**Background**

A specialist maker sells service robots for shops, exhibitions and offices through dealers. Its customers fit their own modules, such as a screen for video calls or a display shelf. It needs a low, round mobile robot base with its own battery station, to carry these modules about day and night without staff.

**Goals**

- Carry 20 kg, centred on its top.
- Drive at 3 km/h or more. Start at 0.5 m/s² up a 5% slope with full load.
- Stop from full speed within 0.5 m on a dry, level floor with full load.
- Supply 25.6 V nominal. At its rated draw of 200 W the robot works for at least 2 hours.
- Be back at work with full energy within 2 minutes of reaching the station, with nobody there and without its computer losing power. The station must be ready again before the robot next needs it.
- Stop when anything touches it at skirting height, from any side, with no more than 30 N.
- A dealer can change a drive with hand tools.

**Constraints**

- Volume: 100 sets a year.
- Robot: at most 550 mm across, 300 mm high and 35 kg ready to run.
- Station: at most 1.2 m long with everything on it. It lies in a lane and must work when the robot arrives up to 5 mm off line.
- Floors: hard, dry and indoors, with joints and steps up to 2 mm.
- Modules fasten to six M6 threads on a 300 mm circle and two 6 mm dowel holes 240 mm apart. Their two M12 plugs come through an opening of 60 x 40 mm in the middle.
- An emergency stop within reach of a passer-by cuts the drives through two independent channels.

## Design

**What the duty demands**

At the limits the robot and load weigh 55 kg. A 5% slope takes 27 N, 0.5 m/s² takes 28 N, and rolling at an assumed 2% takes 11 N: about 65 N in all. Two hours at 200 W are 400 Wh.

**Full energy in two minutes**

1. *Change the battery.* Charging 400 Wh in 2 minutes takes 12 kW, or 470 A at 25.6 V. A second pack charges slowly while the first one works.

2. *Drive through the station.* With a slot open at one end, the robot would leave its pack, back out and dock again at a second bay, both times to 5 mm. A station with its own lift would need motors and sensors. Instead a tunnel runs right through the robot. A post stops the spent pack while the robot drives on, 565 mm in all, and takes the charged one. The wheels do the work and nothing in the station is powered but the charging contacts. Two alike bays let the robot come from the other side next time.

3. *Rails that lift.* Each pack hangs on four 19 mm ball bearings, on acetal rails in the tunnel. The rails' ramps start 5.5 mm below the rollers of a seated pack and lift it 5 mm off its seats. A spring finger holds the pack meanwhile, with an estimated 25 to 30 N. Two 10 mm spring-shut pins latch it, one for each direction, and solenoids open them.

4. *Room for error.* The pack's nose has 7 mm on each side between the bumper arcs, and the rails flare at 15°. The floor slots are 14 mm longer than the station's cones. Across the lane they are 14 mm wide and the cones' tips 5 mm, so they catch a cone only up to (14 - 5) / 2 = 4.5 mm off.

**A pack that fills the middle**

5. *Cells.* Eight lithium iron phosphate cells of 3.2 V and 20 Ah give 25.6 V and 512 Wh, which is 2.6 hours at 200 W. They lie in two stacks of four. Five contact strips, mirrored about the middle, let a pack work either way round. 200 W is 7.8 A, shared by two bronze leaves to a pole.

6. *Frame.* The tunnel is 2 mm steel, 136 mm wide inside, with 3 mm steel plates welded to its sides. It is the robot's backbone as well as the pack's housing.

**Drives beside the tunnel**

7. *Right-angle gearmotors.* The tunnel's wall and the wheel are 94 mm apart. Motor, brake and encoder alone are 99 mm long, so they cannot lie along the axle. They run fore and aft and slope up 30° to clear the plate.

8. *Torque.* A motor of 80 W at 3,000 rpm gives 0.25 N m. Through 16:1 at an assumed 85% that is 3.4 N m a wheel. The slope needs 65 x 0.055 / 2 = 1.8 N m. With 110 mm wheels the speed is 1.08 m/s.

9. *Ball casters.* A swivel caster kicks the robot aside when it turns round, just before docking. Four 25 mm ball units avoid that and run beside the station plate. The price is poor climbing. Two balls with 87 N each need 113 N at a 2 mm step, and the wheels give 2 x 3.4 / 0.055 = 124 N.

10. *Sprung wheels.* Four rigid casters could lift a fixed wheel off the floor. Each wheel therefore sits on an arm that swings ±5° about a pin 90 mm ahead, or ±7.8 mm at the wheel. The spring gives 51 N, which is 51 x 140 / 90 = 79 N at the wheel. The drive's own weight brings that to about 95 N.

11. *Trailing arms.* Driving adds 55/90 = 0.61 of the tyre's force to its load, and braking takes as much off. At a friction of 0.7, driving can reach 232 N in all but braking only 93 N. Two 6002 bearings in the arm carry the wheel, so the gearbox feels torque only.

**Touch, sight and stop**

12. *A ring in four pieces.* Two side arcs and the pack's two sprung noses form a ring 30 to 60 mm above the floor. An arc's two springs of 0.62 N/mm, preloaded 7 mm, give 2 x 0.62 x 10.4 = 13 N where the switches are taken to trip, after 3.4 mm.

13. *Speed needs sight.* After tripping, an arc has only 0.6 mm left. Even from a creep of 0.1 m/s the wheels need 0.1² / (2 x 93 / 55) = 3 mm to stop the robot, so the arc meets its stops. The ring is therefore a last resort, used at a creep. A laser scanner and a depth camera must clear the lane for more.

14. *Stop.* The button has two contacts, one in each coil of two relays in series. They cut the motor driver and let the spring brakes close. This button is 210 mm up at the rear, so a passer-by has to stoop for it. A second one therefore comes in the box, to be mounted on the module about 1 m above the floor. It too has a contact for each coil, and is wired to the module's supply plug. That plug's five poles are just enough: plus, minus, a line to each coil and one that tells the module of a stop. The coils get their current only through the second button, so the robot doesn't drive without it. This wiring isn't in the model yet, which feeds the coils straight from the main switch.

**The load's way down, and power in the gap**

15. *Top.* An 8 mm aluminium disc takes the module's threads. Six columns stand on a 3 mm deck, which stands on four long columns and on four posts on the tunnel's roof. If one long column took all 200 N, its threaded end would see 200 / 85 mm² = 2.4 MPa.

16. *Buffer.* A 22.4 V, 40 Wh battery feeds the robot during the change. Two minutes at 200 W take 7 Wh. Having one cell fewer than the pack, it rests until the pack is out.

17. *Cables.* Leads rise outside the tunnel and pass the deck through bushings in 20 mm holes. Motor leads have a loop for the arm's swing.

**Making 100 sets a year**

- Shells and undertrays: PC-ABS and ABS sheet, formed and routed. They need draft and round corners; the shells have 1° and radii of 6 and 10 mm.
- Pack ends and noses: moulded PC-ABS, since each set has four of each. They have 0.6° of draft and mostly 3 mm walls.
- Tunnel, deck, pack cover and tray: laser-cut sheet, bent at an inside radius of 2 mm where they fold.
- Arms, forks and latch bodies: milled 6061. Columns, pins and axles: turned.
- Bumper arcs: routed ABS, with 5.5 mm inside corners in the outline for the cutter.
- Switch blocks, contact blocks and the switch panel: printed PA12, for their many small pockets.
- Bought: gearmotors, casters, bearings, solenoids, sensors, cells, computer, motor driver and connectors.

**Assembly and service**

1. Weld and coat the frame. Fit rails, contacts and casters.
2. Build the drives on the bench and bolt them in. Add springs, bumper arcs, latches, columns, undertrays and lower shell.
3. Set on the deck with its boards, then plug in and screw down the lid.
4. Build the packs and slide one in with the latches open. Build the station.

To change a drive, unplug its leads under the lid and take off the undertray. Unscrew the spring's bracket, let the arm swing down and unscrew the fork.

**Check against the brief**

- Load 20 kg: to be tested. The long columns hold it, as worked above, but two of the six upper ones stand on the deck between its supports.
- Speed: met, 1.08 m/s or 3.9 km/h.
- Slope: met, 1.8 of 3.4 N m.
- Stop within 0.5 m: 93 N / 55 kg = 1.7 m/s² gives 0.34 m before reaction time. To be tested, as friction decides it.
- Supply and running time: met by rating, 25.6 V and 2.6 h.
- Back in 2 minutes with the computer running: to be tested. At 50 mm/s the change itself takes 11 s.
- Station ready again: 20 Ah at 10 A from a separate charger take 2 hours plus the slow end of the charge, against 2.6 hours of work. To be tested.
- Touch at 30 N: missed. The switches trip at 13 N in an arc's middle and an estimated 26 N near its ends, but the arc then meets its stops before the robot stands still. Arcs and noses need at least 0.1² / (2 x (93 - 27) / 55) = 4.2 mm of travel after tripping, for a stop down the 5% slope, plus the way run in the reaction time, on springs soft enough to stay under 30 N at the ends and with switches whose levers can go that far. That takes room inside the ring, or some of the 50 mm still free in the robot's width.
- Change of a drive: to be tested. Its screws take hand tools, but the way out past the plate's edge has to be tried.
- Robot's size: met, 500 mm across and 260 mm high.
- Robot's mass: estimated at 30 kg, to be weighed. Spare pack and station add about 11 kg.
- Station's length: met, at most 2 x (288 + 250) = 1,076 mm with packs in both bays.
- 5 mm off line: missed. Rails and noses have the room, but the spent pack must find its cones from 5 mm plus its 1 mm of play in the rails, and they catch 4.5 mm. Their tips must shrink from 5 mm to less than 2 mm. The spring finger has only (24 - 14) / 2 = 5 mm on each side in its slot, so it must narrow from 14 mm to less than 12 mm. Whether robot or pack gives way at the flares is to be tested.
- 2 mm steps: to be tested. With 11 N of rolling resistance, a step on the level takes all 124 N that the motors give at their rating. On the 5% slope it takes 124 + 27 = 151 N, so the drives must give 151 x 0.055 / 2 = 4.2 N m a wheel for that moment. That is above their rating but within the peak of 8 N m that I count on, and their maker has to confirm that motor and gearbox bear it.
- Module interface: met, with six M6 threads on a 300 mm circle, two 6 mm dowel holes 240 mm apart and two M12 sockets under an opening of 60 x 40 mm.
- Emergency stop: met only once the second button is on the module, at hand height, and the coils are wired through it. Each button has a contact in each relay's coil, and 2 poles for the supply, 2 for the coils and 1 for the stop line make the socket's 5.

Two weak spots stay open: the casters limit the robot to good floors, until the drives' maker confirms the torque at a step, and braking unloads the wheels, which need stiffer springs if the stopping test fails. That the ring meets its stops even at a creep I do not accept. A robot with no power needs a supply at its module socket, or a screwdriver through the deck to open its latches.

The model that follows still has the short bumper travel, and its list of parts lacks the second stop button and the station's charger, which must be ordered with each set. It can't be released until the ring, the cones, the spring fingers and the coils' wiring are settled; the torque at a step can be proved on the first drives.

design.py (build123d, millimetres) builds the pieces and their assembly, and ends with product, the parts list, where each made piece names the folder of its shop programs. Its other words: bodies: what moves as one, the first standing still; joins: how the copies of a body hold; joints: a tree, each at 0 in the pose drawn; stops: copies that meet at the end of a range; couples: gears, screws, belts and cables; followers: pushed along until they touch; rolls: how it runs on the floor; springs: their two ends; cables: drawn only; order: each copy with the way it comes from, and how far; show: about six seconds of the product at work; along: threaded on before the wire is fixed; bends: pressed aside as the other moves; carries: the load of its use; yearly: how many are made in a year; spec: the ratings, loads, sizes and flows of such a product; drives: what moves each axis; tools: tool points with their payload. Part 1 of 4:

FILE: design.py
"""A round mobile base with a drive-through battery swap, at its station with the spare pack.

The origin is on the floor under the robot's centre. The front, with the white light, points to -x.
Each side is the other turned half round, but for the drives and their plates, which are mirrored so that both arms trail."""

import math
from collections import defaultdict
from contextlib import contextmanager
from dataclasses import dataclass

from build123d import *


# ---- Skin
BUMPER_R, BUMPER_IN, BUMPER_Z = 250, 233, 30
BUMPER_H, BUMPER_EDGE = 30, 1
BUMPER_GAP = 64  # half the gap that the pack's lug fills
BUMPER_TRAVEL = 4
SHELL_R, SHELL_DRAFT = 241, 1
WALL = 3  # of shells, mouldings and printed pieces
SEAM_LOW, SEAM_HIGH = 150, 156
SHELL_FOOT = 62
FOOT_R = 6  # room for the hot sheet to follow
SHOULDER_Z, SHOULDER_R = 252, 10
MOUTH_Y, MOUTH_Z = 69, 130  # just outside the tunnel's walls, and 4 clear of the roller studs
DISC_R, DISC_T, DISC_EDGE = 193, 8, 0.8
NOTCH_ANGLES, NOTCH_W, NOTCH_DEEP, NOTCH_R = (49, 131, 229, 311), 42, 4, 3.5
VENT_ZS, VENT_W, VENT_DEEP = (186.5, 201, 215.5), 5, 3.5
VENT_SHIFT = 17.5  # the grooves' floor is eccentric, so that they run out at both ends
VENT_OPEN, VENT_END_R, VENT_THROUGH = 28, 40, 6  # their middle is cut through, for air, sound, scanner and camera
SONAR_ANGLES, SONAR_Z, SONAR_D = (129.5, 163.5, 196.5, 230.5), 230, 14
SONAR_L, SONAR_PORT, SONAR_FACE = 14, 15, 238
LENS_ANGLE, LENS_IN, LENS_R, LENS_T = 35, 228, 240, 5
BAND_IN, BAND_R = 230, 238.5
TRAY_Z, TRAY_R, TRAY_TOP_R = 15, 212, 233
TRAY_Y, TRAY_T, TRAY_H = 66, 2, 13.8

# ---- Frame
PLATE_Z, PLATE_T, PLATE_R = 29, 3, 228
PLATE_TOP = PLATE_Z + PLATE_T
SHEET, BEND_R = 2, 2
TUNNEL_Y, TUNNEL_X, ROOF_NOSE = 68, 220, 229
WALL_Y, ROOF_TOP = TUNNEL_Y + SHEET, MOUTH_Z + SHEET
TAB_X, TAB_W = 120, 20
DRIVE_CUT_XS, WHEEL_CUT_X = (-76, 72), 68  # a drive module swings down through these and comes out from below
RAIL_X, RAIL_T, RAIL_H = 226, 10, 18
RAMP_X, RAMP_DROP = 180, 10.5  # a ramp's tip passes 5.5 under the rollers of a pack on its seats
RAIL_FLARE, FLARE_ANGLE = 7, 15  # the flares catch a pack that lies 8 aside
KNEE_X, KNEE_DROP = 197, 1.5  # a ramp is steep only while the station's catch holds the pack
RAIL_SCREW_XS, RAIL_SCREW_UP = (-192, -60, 60, 192), 6
COLUMN_D, COLUMN_AF, COLUMN_STUD, COLUMN_TAP = 12, 10, 14, 15
COLUMN_X, COLUMN_Y, MID_COLUMN_Y, POST_XY = 110, 139, 172, 52
FLANGE_R, FLANGE_TAB_R = 233, 9
SHELL_SCREWS = [(-187, 114), (-53, 213), (53, 213), (187, 114)]
TRAY_SCREWS = [(-105, 88), (-77, 178), (77, 178), (105, 88)]
CLIFF_X, CLIFF_Y = 182, 84
LID_OPEN_R, LID_SCREW_R, LID_SCREW_ANGLES, COLUMN_PORT = 160, 176, (0, 70, 110, 180, 250, 290), 16
MODULE_PCD, DOWEL_X, DOWEL_D = 300, 120, 6  # six M6 and two 6 H7 dowels take the add-on module
EDGE_BREAK = 0.3  # of cut edges that a hand meets: the top disc's opening and holes, the pack's cover and tray
PANEL_OPEN, PANEL, PANEL_SCREW_X, SOCKET_X = (60, 40, 6), (88, 52, 6), 37, 14

# ---- Wheels and casters
WHEEL_R, WHEEL_W, WHEEL_OUT = 55, 36, 200
RIM_R, RIM_IN, TYRE_EDGE = 48, 45, 3
WHEEL_SLOT = (96, WHEEL_W + 4)  # in the undertray
CASTER_X, CASTER_Y, BALL_D, CASTER_D = 151, 108, 25, 44
CASTER_RIM, CASTER_NOSE, CASTER_NOSE_D, CASTER_STUD = 15.5, 10, 32, 15

# ---- Drive module
WEB_T, SPACER_D, SPACER_BORE = 20, 20, 15.25
RIM_HOLE, RIM_PCD = 20, 60
ARM_Y, ARM_T, ARM_L, BOSS_R = 130, 31, 90, 28
EYE_R, BEAM_H, ARM_BLEND = 12, 20, 12
TAIL_L, TAIL_H, ROD_X, ROD_HOLE = 66, 14, 50, 12
SEAT_D, SEAT_DEEP, ARM_SWING = 23, 2, 5
AXLE_D, BEARING_D, BEARING_W = 15, 32, 9  # 6002 bearings
LIP_D, LIP_T, COLLAR_D, AXLE_IN = 28, 2.5, 19, 36
AXLE_PLAY = 0.3  # end play of the bearings between the arm's lip and the gearbox's pilot
AXLE_SEAT, AXLE_SLIDE, AXLE_EDGE, AXLE_TAP = AXLE_D + 0.01, AXLE_D - 0.02, 0.8, 16  # k5 under the bearings, g6 in hub and gearbox
KEY, KEY_SEAT, KEY_L = 5, 4.98, 16  # DIN 6885 A, P9 in the axle
KEY_SHAFT, KEY_HUB, KEY_IN = 3, 2.3, 20
GEAR_R, GEAR_PCD, GEAR_SINK = 26, 44, (8, 4.5)
MOTOR_TILT, RATIO = 30, 16
GEAR_END, MOTOR_END, BRAKE_END, ENCODER_END = 56, 116, 141, 155  # along the motor from the axle
PIVOT_D, BUSH_D, FORK_W, CHEEK_T = 10, 12, 24, 9
FORK_BASE, FORK_OVER, FORK_CHAMFER = 9, 11, 5
PIVOT_PIN, PIVOT_HEAD, PIVOT_HEAD_H, PIVOT_END = PIVOT_D - 0.04, 14, 2.5, 3.5
CLIP_GROOVE, CLIP_SLOT = 9.6, 1.1  # DIN 471 10 x 1
FORK_SCREW_Y, PILOT_D, PILOT_H = 11.5, 10, 2.5
SPRING_D, SPRING_WIRE, SPRING_L = 22, 2, 42  # 51 N, which puts 95 N on the wheel
SPRING_FREE, SPRING_COILS = 60, 7
ROD_D, ROD_L = 8, 50
STOP_D, STOP_BORE, STOP_T = 16, 7.4, 4
CAP_D, CAP_FLANGE, CAP_SLEEVE = 25, 3, 17
CAP_BORE, CAP_HOLE, CAP_FLOOR = 14, 8.2, 6
PERCH_XS, PERCH_W, PERCH_T = (40, 100), 24, 8  # the bracket that the spring's rod stands on
PERCH_SCREW_X, PERCH_SCREW_Y = 92, 7
ARM_MID = ARM_Y + ARM_T / 2
WHEEL_IN = WHEEL_OUT - WHEEL_W
SPACER_L = WHEEL_IN - (ARM_Y + ARM_T - LIP_T)
AXLE_OUT = WHEEL_IN - ARM_Y + WEB_T - 0.5
KEY_ZS = (-KEY_IN, AXLE_OUT - 2 - KEY_L / 2)
FORK_GAP = ARM_T + 2.4
FORK_L, PIVOT_UP = FORK_GAP + 2 * CHEEK_T, WHEEL_R - PLATE_TOP
SEAT_Z = WHEEL_R + TAIL_H / 2 - SEAT_DEEP
CAP_Z = PLATE_TOP + ROD_L - CAP_FLOOR
CAP_L = SEAT_Z + SPRING_L + CAP_FLANGE - CAP_Z

# ---- Bumper suspension
GUIDE_XY, GUIDE_W, GUIDE_T, GUIDE_L = 150, 18, 5.4, 6
GUIDE_SLOT, GUIDE_SLOT_R = (5.5, 5.1), 2.2  # round a guide at rest
GUIDE_SWING, GUIDE_FREE = 5.5, 0.8  # the slots' room inward and toward the arc's ends: an arc that is struck at one end swings about its far guide
END_RELIEF = (TUNNEL_X + 5, WALL_Y + 14)  # behind each end of an arc, where it swings past the tunnel's wall
BLOCK_X, BLOCK_Y, BLOCK = 90, 193, (18, 14, 17)
BLOCK_EAR, BLOCK_SCREW_X = 4, 13
PUSH_Z, PAD_Y, PAD_W, POCKET_D = 6.5, 208, 20, 9.2
PUSH_D, PUSH_WIRE, PUSH_L = 8.5, 0.7, 18
PUSH_FREE, PUSH_COILS = 25, 8
CUTTER_R = 5.5  # left in the bumper's inside corners
GUIDE_LIFT, PAD_POCKET = PLATE_TOP - BUMPER_Z + 0.3, BLOCK_Y + PUSH_L - PAD_Y
SWITCH_PITCH, SWITCH_T, SWITCH_REACH = 9.5, 6.4, 12.5  # subminiature microswitch; from its screws to what will press it

# ---- Pack, about the middle of its underside
PACK_R, PACK_Y, PACK_H = 238, 57, 104
PACK_Z, PACK_LIFT = 19, 5
WAIST_R, WAIST_LOW, WAIST_HIGH, HEEL_R = 222, 13, 43, 198
WAIST_FILLET, KNEE_FILLET = 5, 2.5
ROLLER_X, ROLLER_Z = 176, 75
ROLLER_D, ROLLER_BORE, ROLLER_W = 19, 10, 5  # 6800 bearings
STUD_HEAD, STUD_HEAD_H, STUD_SOCKET, STUD_SOCKET_DEEP = 12.5, 1.3, 4, 3.5

# ---- Inside the pack
STUD_SEAT, STUD_THREAD, WASHER_T = ROLLER_BORE + 0.01, 16, 1.6
LUG_GUIDE_Y, LUG_SEAT_X, LUG_GUIDE_L = 36, 232, 30
LUG_STOP_Y, LUG_STOP_UP = 25, 6.5  # a pair of stops close by each finger, so that a lug which rocks still gives the finger its travel
GUIDE_HOLE, GUIDE_ROCK = 6.2, 1.6  # the holes are slots, so that a lug which is struck at one end rocks
FINGER_D, FINGER_Y, FINGER_PORT, MOULD_DRAFT = 4.5, 20, 9, 0.6
COVE_R, ROOT_R = WALL / 2, WALL / 4  # inside the mouldings: between two walls, and at the roots of bosses, fingers and the tray's rebate
GATE_POCKET = (1, 6)  # deep and wide, in the end frame's wall: it clears the vestige of the gate at the tip of the pack end's tongue
LUG_SWITCH_X, LUG_SWITCH_Y, LUG_SWITCH_Z = 184.5, 15, 22  # one under each finger
INSERT_HOLE = 5.9  # under the 6.4 knurl of an M5 heat-set insert
CELL, CELL_X = (140, 100, 20), 24  # IFP20100140 cells
POLE_Y, POLE_H, POLE_D, PLUS_RING = 32, 4, 12, 16
CELL_PAD, PAD_SQUEEZE = (126, 96, 4), 1  # foam under and over each stack
CLAMP_Y, CLAMP_LEG, CLAMP_X, CLAMP_PORT = 50.3, 70, 169, (44, 86)
CLAMP_TONGUE, CLAMP_SCREW_Y, CLAMP_TAP = 46, 26, 10
CROSS_BAR, BAR_PLAY = (12, 20), 0.2
LINK_W, LINK_T, BMS_X, FUSE_X = 12, 1.5, -108, 62
TRAY_HALF, FLOOR_X, FLOOR_Y, FLANGE_H = 52.7, 190, 46, 94
END_X, END_WALLS, END_ROOF = 167.2, 185, 200
END_FLOOR, END_STUD, END_PLAY, TONGUE_Y = 5, (174, 21.5), 0.2, 29.5
SHIELD_T, SHIELD_H, UPRIGHT_YS = 2.5, 26, (32, 42)  # the end frame's wall before the cells
SWITCH_WALL, HOOD_WALL, HOOD_H, FOOT_TOP = (7, 47), 2, 12, 4.7
TOWER, TOWER_SHOULDER, RIB_T, RIB_PORT = (26, 63), 2, 2.4, (22, 68)
STRIP_W, STRIP_T, STRIP_L = 9, 1, 22
STRIP_PITCH, STRIP_WEB, STRIP_SCREW_Z, TERMINAL_BAR = 12, 10, 74, (8, 10)
CONE_SLOT_X, CONE_SLOT_Y, CONE_SLOT = 169, 38, (26, 14)  # a pack drops onto the station's cones anywhere within 14 along its way
CATCH_SLOT_X, CATCH_SLOT = 177, (19, 24)
INNER_Y = PACK_Y - SHEET
STACK_Z = SHEET + CELL_PAD[2] - PAD_SQUEEZE
HOLD_Z = STACK_Z + 4 * CELL[2] + CELL_PAD[2] - PAD_SQUEEZE
STACK_X = CELL_X + CELL[0]
LUG_Z = BUMPER_Z - PACK_Z
LUG_MID = LUG_Z + BUMPER_H / 2
RAIL_TOP = PACK_Z + ROLLER_Z - ROLLER_D / 2
POLES = ("plus", "minus", "signal", "minus", "plus")  # alike from both sides, so that a pack works either way round
STRIP_YS = [(k - 2) * STRIP_PITCH for k in range(len(POLES))]

# ---- Latch and contacts
LATCH_D, LATCH_STROKE, LATCH_COLLAR = 10, 10, 16
LATCH_SOCKET, LATCH_SOCKET_D, LATCH_EYE, CROSS_PIN_D = 8, 10.2, 4.2, 3
LATCH_W, LATCH_GUIDE, LATCH_SHELF = 32, 12, 6
LATCH_TOP, LATCH_SCREW, LATCH_SENSOR_Y = 25, (9, 19), 17
LATCH_GAP = 0.4  # between each pin and its roller
LATCH_NOTCH, RELEASE_D = 1.5, 10  # a screwdriver through the deck prises a dead latch open by its collar
SOLENOID, SOLENOID_AXIS, SOLENOID_HOLES, PLUNGER_OUT = (39, 28, 24), 13.1, 20, 45.5
LATCH_X, LATCH_Z = ROLLER_X - (ROLLER_D + LATCH_D) / 2 - LATCH_GAP, PACK_Z + ROLLER_Z
SOLENOID_Y = LATCH_GUIDE + 2 + PLUNGER_OUT
CONTACT, CONTACT_FLANGE, CONTACT_H = (82, 62), 82, 10
CONTACT_FOOT, CONTACT_R, CONTACT_SCREW_Y = 4, 4, 36
LEAF_W, LEAF_T, LEAF_R = 7, 0.6, 4  # 4.5 N each, and two to a pole
LEAF_ANGLE, LEAF_ROOT, LEAF_TIP = 25, 11, 15  # a free leaf's tip lies behind the block's face, so a pack meets a slope from either end
LEAF_OUT, LEAF_SEAT, LEAF_FREE = 3, 6, 5
BARREL_FLOOR = 3  # of the channel that takes a ring terminal's barrel

# ---- Deck and what it carries
STANDOFF, RING_STANDOFF, RING_SCREW_R = 12, 20, 214
LENS_EARS, BAND_EARS, EAR_W = (-18, 18), (-45, 0, 45), 12
RING_Z = (SEAM_LOW + SEAM_HIGH - LENS_T) / 2
DECK_Z, DECK_T, DECK_R = RING_Z + LENS_T + RING_STANDOFF, 3, 231
DECK_TOP = DECK_Z + DECK_T
BOARD_T, BOARD_R, BOARD_INSET, BOARD_HOLE = 1.6, 3, 5, 3.2
BOARD_Z = DECK_TOP + STANDOFF
LIGHT_IN, LIGHT_R, LIGHT_ANGLE = 208, 236, 33
LIGHT_T, LIGHT_PLUG = 2, (216, -27)
POWER_AT, POWER = (118, 0), (100, 136)
CONTROL_AT, CONTROL = (0, -112), (110, 84)
COMPUTER_AT, COMPUTER, COMPUTER_SCREWS = (-103, 0), (110, 108, 35), (90, 120)
DRIVER_AT, DRIVER, DRIVER_SCREWS = (0, 110), (78, 70, 22), (90, 58)
IMU_AT, IMU_PITCH = (82, -105), 28
SCANNER_X, SCANNER_SCREWS = -190, (44, 44)  # it looks out through the middle vent, 79 degrees to each side
BUFFER, STRAP_W, STRAP_FOOT, STRAP_PAD = (74, 68, 38), 24, 15, 3
BRACKET_X, BRACKET_W, BRACKET_H, BRACKET_FOOT = -180, 44, 50, 16
FAN_Y, FAN_Z, FAN_PITCH, FAN_BORE = 53, 28, 32, 37
BRACKET_SCREW_Y, FOOT_EDGE = 10, 6  # a screw's distance from the end of a bent foot
GROMMET_D, END_PORT, MOTOR_PORT, MIDDLE_PORT = 20, (182, 89), (-82, 112), 52
STOP_AT, MAIN_AT = (20, 50, 221), (0, 24, 233)  # angle, well's diameter and radius of its floor; the stop button stands 8 proud of the shell
SWITCH_Z, SWITCH_PANEL_H, LINER_T, WELL_WALL = 210, 60, 2.5, 2
CAMERA_R, CAMERA_PITCH, CAMERA_EYES = 227.5, 18, 6  # through the top vent it sees the floor from 300 ahead
SONAR_BAND, GRILLE_YS, GRILLE_W = 22, (-77, -35, 35, 77), 36

# ---- Station, about the post
STATION_X, BAY_X = -286.5, 278.5
BASE, BASE_R, BASE_EDGE, BASE_BEVEL = (950, 160, 12), 30, 2, 30
POST_D, POST_TOP_D, POST_H, POST_EDGE = 48, 41, 96, 3
POST_RECESS, POST_RECESS_DEEP = 20, 4
POST_SPIGOT, POST_SPIGOT_H, POST_TAP = 19.9, 3.7, 19
SEAT_MID, REST_D, REST_T = 281, 16, 2  # a pack lies on four seats
CONE_D, CONE_TIP, CONE_H = 12, 5, 3
PEG_HOLE, PEG_HOLE_DEEP = 8, 8
PEG_D, PEG_L, PEG_TAP = PEG_HOLE - 0.2, PEG_HOLE_DEEP - 0.1, 7
CATCH_T, CATCH_R, CATCH_Z = 0.8, 3.2, 8  # it holds 25 to 30 N against the 12 N of ramps and contacts, and gives to the wheels' 120 N
CATCH_ROOT, CATCH_ARM, CATCH_RISE, CATCH_TIP = 28, 64.5, 12.5, 4
CATCH_FLANK, CATCH_BACK, CATCH_CORNER = 60, 50, 5
CATCH_W, CATCH_FINGER = 52, 14
CATCH_SCREW, CATCH_STEP, CATCH_END = (39, 16), 50, 113  # it bends over the step in its pocket
CATCH_POCKET_W, CATCH_FLOOR = 55, 3
DUCT_W, DUCT_DEEP, DUCT_Y, DUCT_TURN = 18, 7, 54, 350
WELL, WELL_DEEP = (34, 62, 6), 8.5
COVER_T, COVER_LIP = 1, 3  # the sheet that seals duct, wells and terminals from the floor
INLET, INLET_EARS, INLET_IN = (24, 17.6, 5.8), (5.7, 24), 9
ANCHOR_X, ANCHOR_Y = 110, -30
SWAP = BAY_X - STATION_X  # the robot's way from one pack to the other

# ---- Bought units
HOLLOW_D, SHAFT_D, MOTOR_R, BRAKE_R = 26, 8, 25, 23
ENCODER_R, LEAD_BOSS = 18, 5
MOTOR_LEADS = {"motor": (100, MOTOR_R), "brake": (128, BRAKE_R), "encoder": (148, ENCODER_R)}  # along and off the motor's axis
PLUNGER_D, PLUNGER_CLIP, SOLENOID_STEEL, COIL_R = 10, PLUNGER_OUT - 9, 1.6, 10.5
SWITCH_BACK, SWITCH_LEGS = 2.9, 6.4
LEVER_AT, LEVER_L, LEVER_SLOPE = (-8.6, 7.6), 16, 12.5
BARREL_D, BARREL_L, BARREL_HOLE = 16, 9.5, 16.2  # M16 x 1 panel parts
STOP_RISE, STOP_TRAVEL, STOP_DEEP = 27, 4, 34
MAIN_DEEP, PANEL_SOCKET_DEEP = 26, 12
CLIFF_D, CLIFF_L, CAMERA_BACK = 12, 32, 5
SENSOR_D, SENSOR_PITCH, SENSOR_L, SENSOR_GAP = 5, 0.5, 24, 0.8
SCANNER, SCANNER_HEAD, SCANNER_EYE = (56, 56, 14), (50, 17.5), 3
CASE_FOOT, PORT_UP, PORT_DEEP, PLUG_ROOM = 2, 14, 3, 48
COMPUTER_PORTS = {"camera": -36, "scanner": -18, "speaker": 0, "serial": 18, "supply": 36}
DRIVER_PORTS, DRIVER_ROW = {"supply": (28, -24), "bus": (0, -26), "right": (-26, 0), "left": (22, 6)}, 14  # each motor has a row of three sockets
IMU, BMS, FUSE = (18, 20, 9), (90, 60, 10), (30, 18, 10)
BMS_PITCH, FUSE_PITCH = 70, 28
FAN, FAN_T, FAN_HUB = 40, 10, 20
SPEAKER_T, SPEAKER_RIM = 18, 2
TAG_REACH, TAG_H = 8, 8
RING_D, RING_T, RING_BARREL, RING_REACH = 6, 0.8, 3.6, (6.5, 11)

# ---- Cables and their sockets on the boards
BEND_DIAMETERS, LANES = 3.3, (232, 236, 240)
POWER_PLUGS = {"pack": (-36, 4), "buffer": (-36, -24), "driver": (-30, 56), "computer": (-24, -58), "controller": (-4, -58), "module": (14, -58), "fan": (30, -58), "stop": (39, 0), "main": (37, 39),
               "relays": (34, 54)}
PLUG_PITCH, PACK_PINS = 12.5, 7.2
SIDE_PLUGS = ["cliff B", "bumper B", "light", "bumper A", "latch sensor", "latch", "cliff A"]  # A: the end of a side that has its latch, B: the other end
CONTROL_ROWS = {36: [f"right {name}" for name in SIDE_PLUGS], 24: [f"left {name}" for name in SIDE_PLUGS[::-1]],
                -24: [*(f"sonar {k + 1}" for k in range(4)), "pack signal", "module", "debug"], -36: ["inertial unit", "computer", "driver", "supply"]}
CONTROL_PLUGS = {name: ((k - 3) * PLUG_PITCH, y) for y, row in CONTROL_ROWS.items() for k, name in enumerate(row)} | {"relays": (41, -5)}

# ---- Fasteners
CAP_HEADS = {3: (5.5, 3, 2.5), 4: (7, 4, 3), 5: (8.5, 5, 4), 6: (10, 6, 5)}  # ISO 4762: across, high, key
BUTTON_HEADS = {3: (5.7, 1.65, 2), 4: (7.6, 2.2, 2.5), 6: (10.5, 3.3, 4)}  # ISO 7380
SUNK_KEYS = {3: 2, 6: 4, 8: 5}  # ISO 10642
PAN_HEADS = {2.2: (4.2, 1.83)}
SHOULDER_SCREWS = {5: (9, 4, 3, 4, 8), 6: (10, 4.5, 3, 5, 9.5), 8: (13, 5.5, 4, 6, 11)}  # ISO 7379: head across, high, key; thread, its length
RELIEF_D, RELIEF_W = 4.6, 2  # at the root of an M6 stud
LEAD_IN, LARGE_WASHER_T, WHEEL_WASHER_T = 0.5, 1, 1.5
INSERTS, SMALL_INSERT_HOLE = {3: (4, 4), 5: (6, 9.5)}, 3.9  # heat-set inserts: across under the knurl, long
CLEAR = {2.2: 2.4, 3: 3.4, 4: 4.5, 5: 5.5, 6: 6.6, 8: 9}
PITCH = {3: 0.5, 4: 0.7, 5: 0.8, 6: 1, 8: 1.25}
PILOT = {2.2: 1.8}  # for tapping screws in plastics
SINK = 2.24  # ISO 10642 head, in diameters

UP, DOWN = (Align.CENTER, Align.CENTER, Align.MIN), (Align.CENTER, Align.CENTER, Align.MAX)
X, Y, Z = Vector(1, 0, 0), Vector(0, 1, 0), Vector(0, 0, 1)
sin, cos, tan = (lambda a, f=f: f(math.radians(a)) for f in (math.sin, math.cos, math.tan))


def polar(r, angle):
    return r * cos(angle), r * sin(angle)


def corners(x, y, about=(0, 0)):
    return [(about[0] + i * x, about[1] + j * y) for j in (-1, 1) for i in (-1, 1)]


def both_sides(points):
    return [*points, *((-x, -y) for x, y in points)]


def facing(point, z_dir, x_dir=None):
    """A place whose z runs along z_dir."""
    return Plane(point, x_dir or (Y if abs(Vector(z_dir).X) > 0.9 else X), z_dir).location


def radial(angle, r, z):
    return facing((*polar(r, angle), z), (*polar(1, angle), 0), (*polar(1, angle + 90), 0))


def bore(d, depth):
    Cylinder(d / 2, depth, align=DOWN, mode=Mode.SUBTRACT)


def socket(af, depth, z):
    with BuildSketch(Plane.XY.offset(z)) as key:
        RegularPolygon(af / 2, 6, major_radius=False)
    extrude(key.sketch, amount=-depth, mode=Mode.SUBTRACT)


def half_section(*points, rounds=None):
    """The face to revolve about z through points (r, z); rounds gives the radius at some of them."""
    with BuildSketch(Plane.XZ) as section:
        Polygon(*points, align=None)
        for point, radius in (rounds or {}).items():
            fillet(section.vertices().sort_by_distance(point)[0], radius)
    return section.sketch


def box_between(xs, ys, zs, mode=Mode.ADD):
    with Locations((sum(xs) / 2, sum(ys) / 2, sum(zs) / 2)):
        Box(*(abs(b - a) for a, b in (xs, ys, zs)), mode=mode)


def sector(r0, r1, half_angle):
    with BuildSketch() as arc:
        Circle(r1)
        Circle(r0, mode=Mode.SUBTRACT)
        Polygon((0, 0), polar(2 * r1, -half_angle), (2 * r1, 0), polar(2 * r1, half_angle), align=None, mode=Mode.INTERSECT)
    return arc.sketch


@dataclass(frozen=True)
class Fold:
    """A bent sheet seen along x. Its underside starts at (y, z) along heading; runs are straights and bend angles in turn."""

    start: tuple
    heading: float
    t: float
    r: float
    runs: tuple

    def stations(self):
        """Place and heading of the underside at each end of each straight."""
        p, h = Vector(self.start), self.heading
        out = [(p, h)]
        for i, run in enumerate(self.runs):
            if i % 2:
                radius = self.r + self.t if run > 0 else -self.r
                p, h = p + Vector(polar(radius, h + 90)) - Vector(polar(radius, h + run + 90)), h + run
            else:
                p = p + Vector(polar(run, h))
            out.append((p, h))
        return out

    def section(self):
        under = self.stations()
        over = [(p + Vector(polar(self.t, h + 90)), h) for p, h in under]
        with BuildSketch(Plane.YZ) as sheet:
            with BuildLine():
                for side in (under, over):
                    for i, ((a, h), (b, _)) in enumerate(zip(side, side[1:])):
                        TangentArc(a, b, tangent=polar(1, h)) if i % 2 else Line(a, b)
                for end in (0, -1):
                    Line(under[end][0], over[end][0])
            make_face()
        return sheet.sketch


def arch(half, height):
    """An inverted U of that clear half-width and height."""
    return Fold((-half, 0), 90, SHEET, BEND_R, (height - BEND_R, -90, 2 * (half - BEND_R), -90, height - BEND_R))


def round_ended(corner, nose, half, z):
    """The flat top of an arch, whose ends follow the robot's outline."""
    with BuildSketch(Plane.XY.offset(z)) as top:
        with BuildLine():
            ends = [ThreePointArc((side * corner, -half), (side * nose, 0), (side * corner, half)) for side in (-1, 1)]
            for end in (0, 1):
                Line(ends[0] @ end, ends[1] @ end)
        make_face()
    return top.sketch


# ======== Skin

def shell_radius(z, inset=0):
    """At z from the seam."""
    return SHELL_R - inset - z * tan(SHELL_DRAFT)


def cup(height, corner, inset=0, beyond=0):
    """Section of a shell's drafted outside, or of the room within it, with its mouth at z = 0."""
    top = (shell_radius(height - inset, inset), height - inset)
    return half_section((0, -beyond), (shell_radius(-beyond, inset), -beyond), top, (0, top[1]), rounds={top: corner - inset})


UPPER_H, LOWER_H = SHOULDER_Z - SEAM_HIGH, SEAM_LOW - SHELL_FOOT
TOP_COLUMNS = both_sides([(-COLUMN_X, COLUMN_Y), (0, MID_COLUMN_Y), (COLUMN_X, COLUMN_Y)])
LID_SCREWS = [polar(LID_SCREW_R, a) for a in LID_SCREW_ANGLES]
SHELL_PORTS = [(a, SONAR_PORT, SONAR_Z) for a in SONAR_ANGLES] + [(a, d, SWITCH_Z) for a, d, _ in (STOP_AT, MAIN_AT)]


def vent_radii(z):
    """Radius of a vent groove's floor, and of the line of centres of its open middle."""
    r = shell_radius(z - SEAM_HIGH)
    return r - VENT_DEEP + VENT_SHIFT, r - VENT_THROUGH + VENT_END_R


def make_upper_shell():
    with BuildPart() as shell:
        revolve(cup(UPPER_H, SHOULDER_R), Axis.Z)
        revolve(cup(UPPER_H, SHOULDER_R, WALL), Axis.Z, mode=Mode.SUBTRACT)
        with BuildSketch(Plane.XY.offset(UPPER_H)):  # under the top disc
            Circle(LID_OPEN_R)
            with Locations(*TOP_COLUMNS):
                Circle(COLUMN_PORT / 2)
            with Locations(*LID_SCREWS):
                Circle(CLEAR[5] / 2)
        extrude(amount=-2 * WALL, mode=Mode.SUBTRACT)
        for z in VENT_ZS:
            floor, centres = vent_radii(z)
            with BuildSketch(Plane.XY.offset(z - SEAM_HIGH)):
                Rectangle(BUMPER_R, 2 * BUMPER_R, align=(Align.MAX, Align.CENTER))
                with Locations((VENT_SHIFT, 0)):
                    Circle(floor, mode=Mode.SUBTRACT)
                SlotArc(Edge.make_circle(centres, start_angle=180 - VENT_OPEN, end_angle=180 + VENT_OPEN), 2 * VENT_END_R)
            extrude(amount=VENT_W / 2, both=True, mode=Mode.SUBTRACT)
        for angle, d, z in SHELL_PORTS:  # the four sonar ports at the front and the two switch wells at the rear
            with Locations(radial(angle, BUMPER_R, z - SEAM_HIGH)):
                bore(d, 20)
    return shell.part


def flange_opening():
    """What is cut from the lower shell's floor: a narrow rim with eight screw tabs stays."""
    with BuildSketch() as opening:
        Circle(FLANGE_R)
        for x, y in both_sides(SHELL_SCREWS):
            with Locations(Location((x, y), math.degrees(math.atan2(y, x))) * Pos(20, 0)):
                SlotCenterToCenter(40, 2 * FLANGE_TAB_R, mode=Mode.SUBTRACT)
        fillet(opening.vertices().filter_by(lambda v: abs(v.Y) > MOUTH_Y and Vector(v).length > FLANGE_R - 0.1), 4)
    return opening.sketch


def make_lower_shell():
    """Built with its floor up, as it is formed and trimmed."""
    with BuildPart() as shell:
        revolve(cup(LOWER_H, FOOT_R), Axis.Z)
        revolve(cup(LOWER_H, FOOT_R, WALL), Axis.Z, mode=Mode.SUBTRACT)
        with BuildSketch(Plane.XY.offset(LOWER_H)):
            add(flange_opening())
            with Locations(*both_sides(SHELL_SCREWS)):
                Circle(CLEAR[5] / 2)
        extrude(amount=-2 * WALL, mode=Mode.SUBTRACT)
        with Locations((0, 0, SEAM_LOW - MOUTH_Z)):  # both mouths of the tunnel
            Box(2 * BUMPER_R, 2 * MOUTH_Y, LOWER_H, align=UP, mode=Mode.SUBTRACT)
    return shell.part


def disc_outline():
    with BuildSketch() as outline:
        Circle(DISC_R)
        with Locations(*[Rot(0, 0, a) * Pos(DISC_R - NOTCH_DEEP + 10, 0) for a in NOTCH_ANGLES]):
            RectangleRounded(20, NOTCH_W, NOTCH_R, mode=Mode.SUBTRACT)
    return outline.sketch


MODULE_HOLES = [polar(MODULE_PCD / 2, 60 * k) for k in range(6)]
DOWELS, PANEL_SCREWS = both_sides([(DOWEL_X, 0)]), both_sides([(PANEL_SCREW_X, 0)])
DISC_TAPS = {6: MODULE_HOLES, 4: LID_SCREWS + PANEL_SCREWS}


def make_top_disc():
    with BuildPart() as disc:
        extrude(disc_outline(), amount=DISC_T)
        chamfer(disc.edges().group_by(Axis.Z)[-1], DISC_EDGE)
        with BuildSketch():  # connector opening, module fixings and threads for the shell
            RectangleRounded(*PANEL_OPEN)
            for d, points in [(DOWEL_D, DOWELS), *DISC_TAPS.items()]:
                with Locations(*points):
                    Circle(d / 2)
        extrude(amount=DISC_T, mode=Mode.SUBTRACT)
        chamfer([edge for mouth in disc.faces().sort_by(Axis.Z)[-1].inner_wires() for edge in mouth.edges()], EDGE_BREAK)
        with Locations(*[(x, y, DISC_T) for x, y in TOP_COLUMNS]):
            CounterSinkHole(CLEAR[6] / 2, SINK * 6 / 2, counter_sink_angle=90)
    return disc.part


def make_socket_plate():
    with BuildPart() as plate:
        with BuildSketch():
            RectangleRounded(*PANEL)
            with Locations(*both_sides([(SOCKET_X, 0)])):
                Circle(BARREL_HOLE / 2, mode=Mode.SUBTRACT)  # M12 panel sockets with an M16 neck
            with Locations(*PANEL_SCREWS):
                Circle(CLEAR[4] / 2, mode=Mode.SUBTRACT)
        extrude(amount=SHEET)
    return plate.part


def liner(z0, z1, start, end):
    """A curved wall that is bonded inside the upper shell."""
    low, high = z0 - SEAM_HIGH, z1 - SEAM_HIGH
    outer, inner = ([(shell_radius(z, WALL + 0.1 + t), z) for z in (low, high)] for t in (0, LINER_T))
    revolve(half_section(*outer, *inner[::-1]).rotate(Axis.Z, start), Axis.Z, end - start)


CAMERA_SCREWS = [(-CAMERA_PITCH / 2, 0), (CAMERA_PITCH / 2, 0)]


def make_front_insert():
    """The grille behind the vents, open right across for the scanner, with sleeves for the ultrasonic sensors and bosses for the camera."""
    low, middle, high = (z - SEAM_HIGH for z in VENT_ZS)
    with BuildPart() as insert:
        liner(SONAR_Z - SONAR_BAND / 2, SONAR_Z + SONAR_BAND / 2, SONAR_ANGLES[0] - 4, SONAR_ANGLES[-1] + 4)
        liner(VENT_ZS[0] - 6, SONAR_Z - SONAR_BAND / 2, 180 - VENT_OPEN - 7, 180 + VENT_OPEN + 7)
        with Locations(*[radial(a, SONAR_FACE - SONAR_L, SONAR_Z - SEAM_HIGH) for a in SONAR_ANGLES]):
            Cylinder(SONAR_D / 2 + WELL_WALL, SONAR_L - WALL, align=UP)
            Cylinder(SONAR_D / 2 + 0.1, 2 * SONAR_L, align=UP, mode=Mode.SUBTRACT)
        with Locations(*[(-SHELL_R, y, z) for y in GRILLE_YS for z in (low, high)]):
            Box(70, GRILLE_W, VENT_W - 1, mode=Mode.SUBTRACT)
        with BuildSketch(Plane.XY.offset(middle)):
            add(sector(SHELL_R / 2, SHELL_R, VENT_OPEN + 3).rotate(Axis.Z, 180))
        extrude(amount=VENT_W / 2 + 0.5, both=True, mode=Mode.SUBTRACT)
        with BuildSketch(Plane(radial(180, CAMERA_R, high))):
            SlotCenterToCenter(CAMERA_EYES, VENT_W)
        extrude(amount=20, mode=Mode.SUBTRACT)
        with Locations(*[radial(180, CAMERA_R, high) * Pos(p) for p in CAMERA_SCREWS]):
            Cylinder(3, 8.5, align=UP)
            Cylinder(PILOT[2.2] / 2, 7, align=UP, mode=Mode.SUBTRACT)
    return insert.part


def make_switch_panel():
    with BuildPart() as panel:
        liner(SWITCH_Z - SWITCH_PANEL_H / 2, SWITCH_Z + SWITCH_PANEL_H / 2, MAIN_AT[0] - 6, STOP_AT[0] + 9)
        for angle, d, floor in (STOP_AT, MAIN_AT):
            with Locations(radial(angle, floor, SWITCH_Z - SEAM_HIGH)):
                with Locations((0, 0, -WELL_WALL)):
                    Cylinder(d / 2 + WELL_WALL, SHELL_R - 2 * WALL - floor + WELL_WALL, align=UP)
                Cylinder(d / 2, 40, align=UP, mode=Mode.SUBTRACT)
                bore(BARREL_HOLE, 2 * WELL_WALL)
    return panel.part


def ring_piece(r0, r1, half_angle, ears):
    with BuildPart() as arc:
        with BuildSketch() as plan:
            add(sector(r0, r1, half_angle))
            with Locations(*[Rot(0, 0, a) * Pos((RING_SCREW_R + r0) / 2, 0) for a in ears]):
                SlotCenterToCenter(r0 - RING_SCREW_R, EAR_W)
            fillet(plan.vertices().filter_by(lambda v: abs(Vector(v).length - r0) < 0.05 and abs(v.Y) < r0 * sin(half_angle) - 1), 3)
            with Locations(*[polar(RING_SCREW_R, a) for a in ears]):
                Circle(3.6 / 2, mode=Mode.SUBTRACT)
        extrude(amount=LENS_T)
    return arc.part


def make_lens():
    return ring_piece(LENS_IN, LENS_R, LENS_ANGLE, LENS_EARS)


def make_seam_band():
    """Black acrylic that closes the seam between the two lights."""
    return ring_piece(BAND_IN, BAND_R, 90 - LENS_ANGLE - 0.1, BAND_EARS)


def bumper_outline(tabs=False):
    """The arc with its pads for springs and switches, and with or without its guide tabs."""
    with BuildSketch() as outline:
        add(sector(BUMPER_IN, BUMPER_R, 80).rotate(Axis.Z, 90))
        with Locations((0, BUMPER_GAP)):
            Rectangle(3 * BUMPER_R, 2 * BUMPER_R, align=(Align.CENTER, Align.MIN), mode=Mode.INTERSECT)
        Rectangle(2 * END_RELIEF[0], 2 * END_RELIEF[1], mode=Mode.SUBTRACT)
        with Locations((-BLOCK_X, PAD_Y), (BLOCK_X, PAD_Y)):
            Rectangle(PAD_W, 20, align=(Align.CENTER, Align.MIN))
        if tabs:
            with Locations((-GUIDE_XY, GUIDE_XY - GUIDE_W / 2), (GUIDE_XY, GUIDE_XY - GUIDE_W / 2)):
                RectangleRounded(GUIDE_W, 50, 3, align=(Align.CENTER, Align.MIN))
        offset(amount=CUTTER_R)
        offset(amount=-CUTTER_R)
        fillet(outline.vertices().filter_by(lambda v: v.Y < BUMPER_GAP + 1), BUMPER_EDGE)
    return outline.sketch


def guide_slots():
    with BuildSketch() as slots:
        with Locations(*[(side * (GUIDE_XY + GUIDE_FREE / 2), GUIDE_XY + GUIDE_SWING / 2) for side in (-1, 1)]):
            RectangleRounded(GUIDE_SLOT[0] + GUIDE_FREE, GUIDE_SLOT[1] + GUIDE_SWING, GUIDE_SLOT_R)
    return slots.sketch


def make_bumper():
    with BuildPart() as bumper:
        extrude(bumper_outline(), amount=BUMPER_H)
        extrude(bumper_outline(tabs=True), amount=GUIDE_LIFT + GUIDE_T)
        Cylinder(BUMPER_IN, GUIDE_LIFT, align=UP, mode=Mode.SUBTRACT)  # clear of the side plate
        extrude(guide_slots(), amount=BUMPER_H, mode=Mode.SUBTRACT)
        rims = [(BUMPER_R, 0), (BUMPER_R, BUMPER_H)]
        outside = half_section((0, 0), *rims, (0, BUMPER_H), rounds=dict.fromkeys(rims, BUMPER_EDGE))
        revolve(outside.rotate(Axis.Z, -90), Axis.Z, mode=Mode.INTERSECT)
        with Locations(*[facing((x, PAD_Y, PLATE_TOP - BUMPER_Z + PUSH_Z), -Y) for x in (-BLOCK_X, BLOCK_X)]):
            bore(POCKET_D, PAD_POCKET)
    return bumper.part


SWITCH_SCREWS = [(-SWITCH_PITCH / 2, 0), (SWITCH_PITCH / 2, 0)]
BLOCK_SWITCH = Pos(0, PAD_Y - SWITCH_REACH - BLOCK_Y, BLOCK[2])


def make_bumper_block():  # its nose stops the arc right under the switch
    nose = PAD_Y - BUMPER_TRAVEL - BLOCK_Y
    with BuildPart() as block:
        box_between((-BLOCK[0] / 2, BLOCK[0] / 2), (-BLOCK[1] / 2, nose), (0, BLOCK[2]))
        with BuildSketch():
            RectangleRounded(2 * BLOCK_SCREW_X + 8, BLOCK[1], 3)
            with Locations(*both_sides([(BLOCK_SCREW_X, 0)])):
                Circle(CLEAR[3] / 2, mode=Mode.SUBTRACT)
        extrude(amount=BLOCK_EAR)
        with Locations(facing((0, nose, PUSH_Z), Y)):
            bore(POCKET_D, nose)
        with Locations(*[BLOCK_SWITCH * Pos(p) for p in SWITCH_SCREWS]):
            bore(PILOT[2.2], 7.1)
    return block.part


def dish(inset=0, beyond=0):
    """The undertray's outside, or the room within it."""
    slope, top = (TRAY_TOP_R - TRAY_R) / TRAY_H, TRAY_H + beyond
    radius = lambda z: TRAY_R + slope * z - inset * math.hypot(1, slope)
    edge = lambda z: TRAY_Y + inset + (TRAY_H - z) * tan(5)
    with BuildPart() as solid:
        revolve(half_section((0, inset), (radius(inset), inset), (radius(top), top), (0, top)).rotate(Axis.Z, -90), Axis.Z)
        with BuildSketch(Plane.YZ):
            Polygon((edge(0), 0), (2 * BUMPER_R, 0), (2 * BUMPER_R, top), (edge(top), top), align=None)
        extrude(amount=2 * BUMPER_R, both=True, mode=Mode.INTERSECT)
        fillet(solid.edges().filter_by(lambda e: e.bounding_box().size.Z > 1), 7 - inset)
        fillet(solid.faces().sort_by(Axis.Z)[0].edges(), 4 - inset)
    return solid.part


CASTERS, CLIFFS = [(-CASTER_X, CASTER_Y), (CASTER_X, CASTER_Y)], [(-CLIFF_X, CLIFF_Y), (CLIFF_X, CLIFF_Y)]


def tray_openings():
    with BuildSketch() as openings:
        with Locations((0, WHEEL_OUT - WHEEL_W / 2)):
            RectangleRounded(*WHEEL_SLOT, 4)
        with Locations(*CASTERS):
            Circle(CASTER_D / 2 + 1)
        with Locations(*CLIFFS):
            Circle(CLIFF_D / 2)
    return openings.sketch


def make_undertray():
    with BuildPart() as tray:
        add(dish())
        add(dish(TRAY_T, 1), mode=Mode.SUBTRACT)
        with BuildSketch():
            add(tray_openings())
            with Locations(*TRAY_SCREWS):
                Circle(CLEAR[3] / 2)
        extrude(amount=2 * TRAY_T, mode=Mode.SUBTRACT)
    return tray.part


# ======== Frame

TUNNEL_FOLD = arch(TUNNEL_Y, MOUTH_Z - PLATE_Z)
LATCH_SCREWS = [(-LATCH_SCREW[0], LATCH_SCREW[1]), LATCH_SCREW]
CONTACT_SCREWS = both_sides([(0, CONTACT_SCREW_Y)])
RAIL_SCREW_Z = RAIL_TOP - RAIL_H + RAIL_SCREW_UP


def make_tunnel():
    with BuildPart() as tunnel:
        extrude(TUNNEL_FOLD.section(), amount=TUNNEL_X, both=True)
        extrude(round_ended(TUNNEL_X, ROOF_NOSE, TUNNEL_Y - BEND_R, MOUTH_Z - PLATE_Z), amount=SHEET, dir=Z)
        with BuildSketch(Plane.XY.offset(ROOF_TOP - PLATE_Z)):
            RectangleRounded(CONTACT[0] + 0.6, CONTACT[1] + 0.6, CONTACT_R)
            with Locations(*CONTACT_SCREWS):
                Circle(CLEAR[3] / 2)
            with Locations(*corners(POST_XY, POST_XY)):
                Circle(CLEAR[6] / 2)
        extrude(amount=-SHEET, mode=Mode.SUBTRACT)
        for side in (-1, 1):
            with BuildSketch(Plane((0, side * WALL_Y, -PLATE_Z), side * X, -side * Y)):
                with Locations(*[(x, RAIL_SCREW_Z) for x in RAIL_SCREW_XS]):
                    Circle(CLEAR[4] / 2)
                with Locations((-TAB_X, PLATE_Z), (TAB_X, PLATE_Z)):
                    Rectangle(TAB_W + 0.3, 2 * PLATE_T + 0.2)
                with Locations((LATCH_X, LATCH_Z)):
                    Circle(LATCH_D / 2 + 0.5)
                    with Locations(*LATCH_SCREWS):
                        Circle(CLEAR[4] / 2)
            extrude(amount=SHEET, mode=Mode.SUBTRACT)
    return tunnel.part


GUIDES = [(-GUIDE_XY, GUIDE_XY), (GUIDE_XY, GUIDE_XY)]
COLUMNS = [(-COLUMN_X, COLUMN_Y), (COLUMN_X, COLUMN_Y)]
FORK_SCREWS = both_sides([(0, FORK_SCREW_Y)])
BLOCK_SCREWS = [(i * BLOCK_X + j * BLOCK_SCREW_X, BLOCK_Y) for i in (-1, 1) for j in (-1, 1)]
PERCH_SCREWS = [(PERCH_SCREW_X, ARM_MID + side * PERCH_SCREW_Y) for side in (-1, 1)]
PLATE_TAPS = {4: SHELL_SCREWS + GUIDES, 3: TRAY_SCREWS + BLOCK_SCREWS + PERCH_SCREWS}


def make_side_plate():
    with BuildPart() as plate:
        with BuildSketch() as plan:
            Circle(PLATE_R)
            with Locations((0, WALL_Y)):
                Rectangle(2 * TUNNEL_X - 14, PLATE_R, align=(Align.CENTER, Align.MIN), mode=Mode.INTERSECT)
            with Locations((DRIVE_CUT_XS[0], WHEEL_IN)):
                RectangleRounded(DRIVE_CUT_XS[1] - DRIVE_CUT_XS[0], WHEEL_IN, 3, align=(Align.MIN, Align.MAX), mode=Mode.SUBTRACT)
            with Locations((0, WHEEL_OUT - WHEEL_W / 2)):
                RectangleRounded(2 * WHEEL_CUT_X, WHEEL_W + 6, 4, mode=Mode.SUBTRACT)
            with Locations((-TAB_X, WALL_Y), (TAB_X, WALL_Y)):
                Rectangle(TAB_W, 2 * SHEET)
            for d, points in [(CLEAR[8], CASTERS), (CLIFF_D + 0.5, CLIFFS), (CLEAR[6], COLUMNS), *PLATE_TAPS.items()]:
                with Locations(*points):
                    Circle(d / 2, mode=Mode.SUBTRACT)
            with Locations((-ARM_L, ARM_MID)):
                Circle(PILOT_D / 2 + 0.15, mode=Mode.SUBTRACT)
                with Locations(*FORK_SCREWS):
                    Circle(CLEAR[5] / 2, mode=Mode.SUBTRACT)
        extrude(amount=PLATE_T)
    return plate.part


def rail_outline():
    with BuildSketch() as outline:
        half = [(RAIL_X, 0), (RAIL_X, RAIL_H - RAMP_DROP), (KNEE_X, RAIL_H - KNEE_DROP), (RAMP_X, RAIL_H)]
        Polygon(*half, *[(-x, y) for x, y in half[::-1]], align=None)
    return outline.sketch


def make_rail():
    with BuildPart() as rail:
        extrude(rail_outline(), amount=RAIL_T)
        with BuildSketch(Plane.XZ):  # flared entries
            for side in (-1, 1):
                Polygon((side * RAIL_X, RAIL_T - RAIL_FLARE), (side * RAIL_X, RAIL_T), (side * (RAIL_X - RAIL_FLARE / tan(FLARE_ANGLE)), RAIL_T), align=None)
        extrude(amount=RAIL_H, both=True, mode=Mode.SUBTRACT)
        with Locations(*[(x, RAIL_SCREW_UP, RAIL_T) for x in RAIL_SCREW_XS]):
            bore(4, RAIL_T)
    return rail.part


LOWER_COLUMN_L, DECK_POST_L, UPPER_COLUMN_L = DECK_Z - PLATE_TOP, DECK_Z - ROOF_TOP, SHOULDER_Z - DECK_TOP


def tapped(d, depth):
    """A blind thread, and the tap drill's hole beyond it."""
    bore(d, depth)
    bore(d - PITCH[d], depth + 3 * PITCH[d])


def pillar(length):
    with BuildPart() as bar:
        Cylinder(COLUMN_D / 2, length, align=UP)
        chamfer(bar.edges().filter_by(GeomType.CIRCLE), LEAD_IN)
        with Locations(Pos(0, 0, length), Rot(180, 0, 0)):
            tapped(6, COLUMN_TAP)
    return bar.part


def make_lower_column():
    return pillar(LOWER_COLUMN_L)


def make_deck_post():
    return pillar(DECK_POST_L)


def m6_stud(length):
    """Section points of an M6 stud below z = 0."""
    return [(0, -length), (2.3, -length), (3, 0.7 - length), (3, -RELIEF_W), (RELIEF_D / 2, -RELIEF_W), (RELIEF_D / 2, 0)]


def make_upper_column():
    with BuildPart() as column:
        with BuildSketch():
            RegularPolygon(COLUMN_AF / 2, 6, major_radius=False)
        extrude(amount=UPPER_COLUMN_L)
        revolve(half_section(*m6_stud(COLUMN_STUD), (0, 0)), Axis.Z)
        with Locations((0, 0, UPPER_COLUMN_L)):
            tapped(6, COLUMN_TAP)
    return column.part


def board_holes(size, about=(0, 0)):
    return corners(size[0] / 2 - BOARD_INSET, size[1] / 2 - BOARD_INSET, about)


def pattern(pitches, about=(0, 0)):
    return corners(pitches[0] / 2, pitches[1] / 2, about)


STRAP_SCREWS = both_sides([(0, BUFFER[1] / 2 + SHEET + BEND_R + STRAP_FOOT - FOOT_EDGE)])

BRACKET_FEET = [(x, FOOT_EDGE - BEND_R - BRACKET_FOOT) for x in (-BRACKET_SCREW_Y, BRACKET_SCREW_Y)]
BRACKET_SCREWS = [(BRACKET_X + out, y + across) for y in (-FAN_Y, FAN_Y) for across, out in BRACKET_FEET]
IMU_SCREWS = [(IMU_AT[0], IMU_AT[1] + side * IMU_PITCH / 2) for side in (-1, 1)]
LIGHT_POSTS = both_sides([polar(RING_SCREW_R, a) for a in LENS_EARS])
BAND_POSTS = both_sides([polar(RING_SCREW_R, 90 + a) for a in BAND_EARS])
BOARD_POSTS = board_holes(POWER, POWER_AT) + board_holes(CONTROL, CONTROL_AT) + pattern(COMPUTER_SCREWS, COMPUTER_AT)
BUFFER_STOPS = both_sides([(BUFFER[0] / 2 + 3.5, BUFFER[1] / 3)])
DECK_TAPS = BOARD_POSTS + BUFFER_STOPS + LIGHT_POSTS + BAND_POSTS + STRAP_SCREWS + BRACKET_SCREWS + IMU_SCREWS + pattern(DRIVER_SCREWS, DRIVER_AT)
DECK_PORTS = [*corners(*END_PORT), MOTOR_PORT, (MOTOR_PORT[0], -MOTOR_PORT[1]), (MIDDLE_PORT, 0)]
RELEASES, SCANNER_HOLES = both_sides([(LATCH_X, WALL_Y + LATCH_GUIDE + RELEASE_D / 4)]), pattern(SCANNER_SCREWS, (SCANNER_X, 0))


def make_deck():
    with BuildPart() as deck:
        with BuildSketch():
            Circle(DECK_R)
            for d, points in [(CLEAR[6], TOP_COLUMNS + corners(POST_XY, POST_XY)), (GROMMET_D, DECK_PORTS), (RELEASE_D, RELEASES), (CLEAR[3], SCANNER_HOLES), (3, DECK_TAPS)]:
                with Locations(*points):
                    Circle(d / 2, mode=Mode.SUBTRACT)
        extrude(amount=DECK_T)
    return deck.part


STRAP_H = BUFFER[2] + STRAP_PAD - PAD_SQUEEZE
STRAP_FOLD = Fold((-BUFFER[1] / 2 - SHEET - BEND_R - STRAP_FOOT, 0), 0, SHEET, BEND_R,
                  (STRAP_FOOT, 90, STRAP_H - 2 * BEND_R - SHEET, -90, BUFFER[1] - 2 * BEND_R, -90, STRAP_H - 2 * BEND_R - SHEET, 90, STRAP_FOOT))


def make_buffer_strap():
    with BuildPart() as strap:
        extrude(STRAP_FOLD.section(), amount=STRAP_W / 2, both=True)
        with Locations(*[(x, y, SHEET) for x, y in STRAP_SCREWS]):
            bore(CLEAR[3], SHEET)
    return strap.part


def make_strap_pad():
    with BuildPart() as pad:
        with BuildSketch():
            RectangleRounded(STRAP_W, BUFFER[1] - 2 * BEND_R, 2)
        extrude(amount=STRAP_PAD)
    return pad.part


BRACKET_FOLD = Fold((-BEND_R - BRACKET_FOOT, 0), 0, SHEET, BEND_R, (BRACKET_FOOT, 90, BRACKET_H - SHEET - BEND_R))
FAN_SCREWS = [(-FAN_PITCH / 2, -FAN_PITCH / 2), (FAN_PITCH / 2, FAN_PITCH / 2)]


def make_front_bracket():
    """One carries the fan and one the speaker, behind the vents."""
    with BuildPart() as bracket:
        extrude(BRACKET_FOLD.section(), amount=BRACKET_W / 2, both=True)
        with Locations(*[(x, y, SHEET) for x, y in BRACKET_FEET]):
            bore(CLEAR[3], SHEET)
        with Locations(facing((0, SHEET, FAN_Z), Y)):
            bore(FAN_BORE, SHEET)
            with Locations(*FAN_SCREWS):
                bore(CLEAR[3], SHEET)
    return bracket.part


def plain_board(size):
    with BuildPart() as board:
        with BuildSketch():
            RectangleRounded(*size, BOARD_R)
            with Locations(*board_holes(size)):
                Circle(BOARD_HOLE / 2, mode=Mode.SUBTRACT)
        extrude(amount=BOARD_T)
    return board.part


def make_power_board():
    return plain_board(POWER)


def make_controller_board():
    return plain_board(CONTROL)


def make_light_board():
    with BuildPart() as board:
        with BuildSketch():
            add(sector(LIGHT_IN, LIGHT_R, LIGHT_ANGLE))
            with Locations(*[polar(RING_SCREW_R, a) for a in LENS_EARS]):
                Circle(BOARD_HOLE / 2, mode=Mode.SUBTRACT)
        extrude(amount=LIGHT_T)
    return board.part


# ======== Drive module: z runs outward along the axle from the gearbox's face, x toward the pivot; y is up on the right (hand 1) and down on the left (hand -1)

def gear_screws(hand):
    return [polar(GEAR_PCD / 2, hand * MOTOR_TILT + 45 + 90 * k) for k in range(4)]


def arm_outline():
    with BuildSketch() as outline:
        Circle(BOSS_R)
        Rectangle(ARM_L, BEAM_H, align=(Align.MIN, Align.CENTER))
        with Locations((ARM_L, 0)):
            Circle(EYE_R)
        RectangleRounded(TAIL_L, TAIL_H, 3, align=(Align.MAX, Align.CENTER))
        fillet(outline.vertices().filter_by(lambda v: abs(v.Y) > 1 and (abs(Vector(v).length - BOSS_R) < 0.01 or v.X > ARM_L / 2)), ARM_BLEND)
    return outline.sketch


def make_swing_arm(hand=1):
    with BuildPart() as arm:
        extrude(arm_outline(), amount=ARM_T)
        seat = BEARING_D / 2
        revolve(half_section((0, 0), (seat + LEAD_IN, 0), (seat, LEAD_IN), (seat, ARM_T - LIP_T), (LIP_D / 2, ARM_T - LIP_T), (LIP_D / 2, ARM_T), (0, ARM_T)), Axis.Z, mode=Mode.SUBTRACT)
        with Locations((ARM_L, 0, ARM_T)):
            bore(BUSH_D, ARM_T)
        chamfer(arm.edges().filter_by(GeomType.CIRCLE).filter_by(lambda e: abs(e.radius - BUSH_D / 2) < 0.01), LEAD_IN)
        with Locations(*[(x, y, ARM_T) for x, y in gear_screws(hand)]):
            CounterBoreHole(CLEAR[4] / 2, GEAR_SINK[0] / 2, GEAR_SINK[1])
        with Locations(facing((-ROD_X, hand * TAIL_H / 2, ARM_T / 2), hand * Y)):
            bore(ROD_HOLE, TAIL_H)
            Cylinder(SEAT_D / 2, 2 * SEAT_DEEP, mode=Mode.SUBTRACT)
    return arm.part


def make_left_swing_arm():
    return make_swing_arm(-1)


COLLAR_ZS = (LIP_T + AXLE_PLAY + BEARING_W, ARM_T - LIP_T - BEARING_W)


def make_axle():
    seat, slide, (low, high) = AXLE_SEAT / 2, AXLE_SLIDE / 2, COLLAR_ZS
    with BuildPart() as axle:
        revolve(half_section((0, -AXLE_IN), (slide, -AXLE_IN), (slide, LIP_T), (seat, LIP_T), (seat, low), (COLLAR_D / 2, low), (COLLAR_D / 2, high),
                             (seat, high), (seat, ARM_T - LIP_T), (slide, ARM_T - LIP_T), (slide, AXLE_OUT), (0, AXLE_OUT)), Axis.Z)
        ends = axle.edges().filter_by(GeomType.CIRCLE).sort_by(Axis.Z)
        chamfer([ends[0], ends[-1]], AXLE_EDGE)
        with Locations((0, 0, AXLE_OUT)):
            tapped(6, AXLE_TAP)
        with BuildSketch(Plane((0, AXLE_D / 2 - KEY_SHAFT, 0), Z, Y)):
            with Locations(*[(z, 0) for z in KEY_ZS]):
                SlotOverall(KEY_L, KEY_SEAT)
        extrude(amount=KEY, mode=Mode.SUBTRACT)
    return axle.part


RIM_HOLES = [polar(RIM_PCD / 2, 60 * k) for k in range(6)]


def make_rim():
    with BuildPart() as rim:
        hub = AXLE_D / 2
        revolve(half_section((hub + LEAD_IN, 0), (RIM_R, 0), (RIM_R, WHEEL_W), (RIM_IN, WHEEL_W), (RIM_IN, WEB_T), (hub, WEB_T), (hub, LEAD_IN)), Axis.Z)
        with Locations(*[(x, y, WEB_T) for x, y in RIM_HOLES]):
            bore(RIM_HOLE, WEB_T)
        box_between((0, hub + KEY_HUB), (-KEY / 2, KEY / 2), (0, WEB_T), Mode.SUBTRACT)
    return rim.part


def make_tyre():
    with BuildPart() as tyre:
        shoulders = [(WHEEL_R, 0), (WHEEL_R, WHEEL_W)]
        revolve(half_section((RIM_R, 0), *shoulders, (RIM_R, WHEEL_W), rounds=dict.fromkeys(shoulders, TYRE_EDGE)), Axis.Z)
    return tyre.part


FORK_H = PIVOT_UP + FORK_OVER


def make_pivot_fork():
    with BuildPart() as fork:
        Box(FORK_W, FORK_L, FORK_H, align=UP)
        chamfer(fork.edges().filter_by(Axis.Y).group_by(Axis.Z)[-1], FORK_CHAMFER)
        with Locations((0, 0, FORK_BASE)):
            Box(FORK_W, FORK_GAP, FORK_H, align=UP, mode=Mode.SUBTRACT)
            with Locations(*FORK_SCREWS):
                bore(5, FORK_BASE)
        Cylinder(PILOT_D / 2, PILOT_H, align=DOWN)
        with Locations(facing((0, FORK_L / 2, PIVOT_UP), Y)):
            bore(PIVOT_D, FORK_L)
    return fork.part


def make_pivot_pin():
    with BuildPart() as pin:
        Cylinder(PIVOT_HEAD / 2, PIVOT_HEAD_H, align=UP)
        Cylinder(PIVOT_PIN / 2, FORK_L + PIVOT_END, align=DOWN)
        ends = pin.edges().filter_by(GeomType.CIRCLE).sort_by(Axis.Z)
        chamfer([ends[0], ends[-1]], LEAD_IN)
        groove = (-FORK_L - CLIP_SLOT, -FORK_L)
        revolve(half_section((CLIP_GROOVE / 2, groove[0]), (PIVOT_D, groove[0]), (PIVOT_D, groove[1]), (CLIP_GROOVE / 2, groove[1])), Axis.Z, mode=Mode.SUBTRACT)
    return pin.part
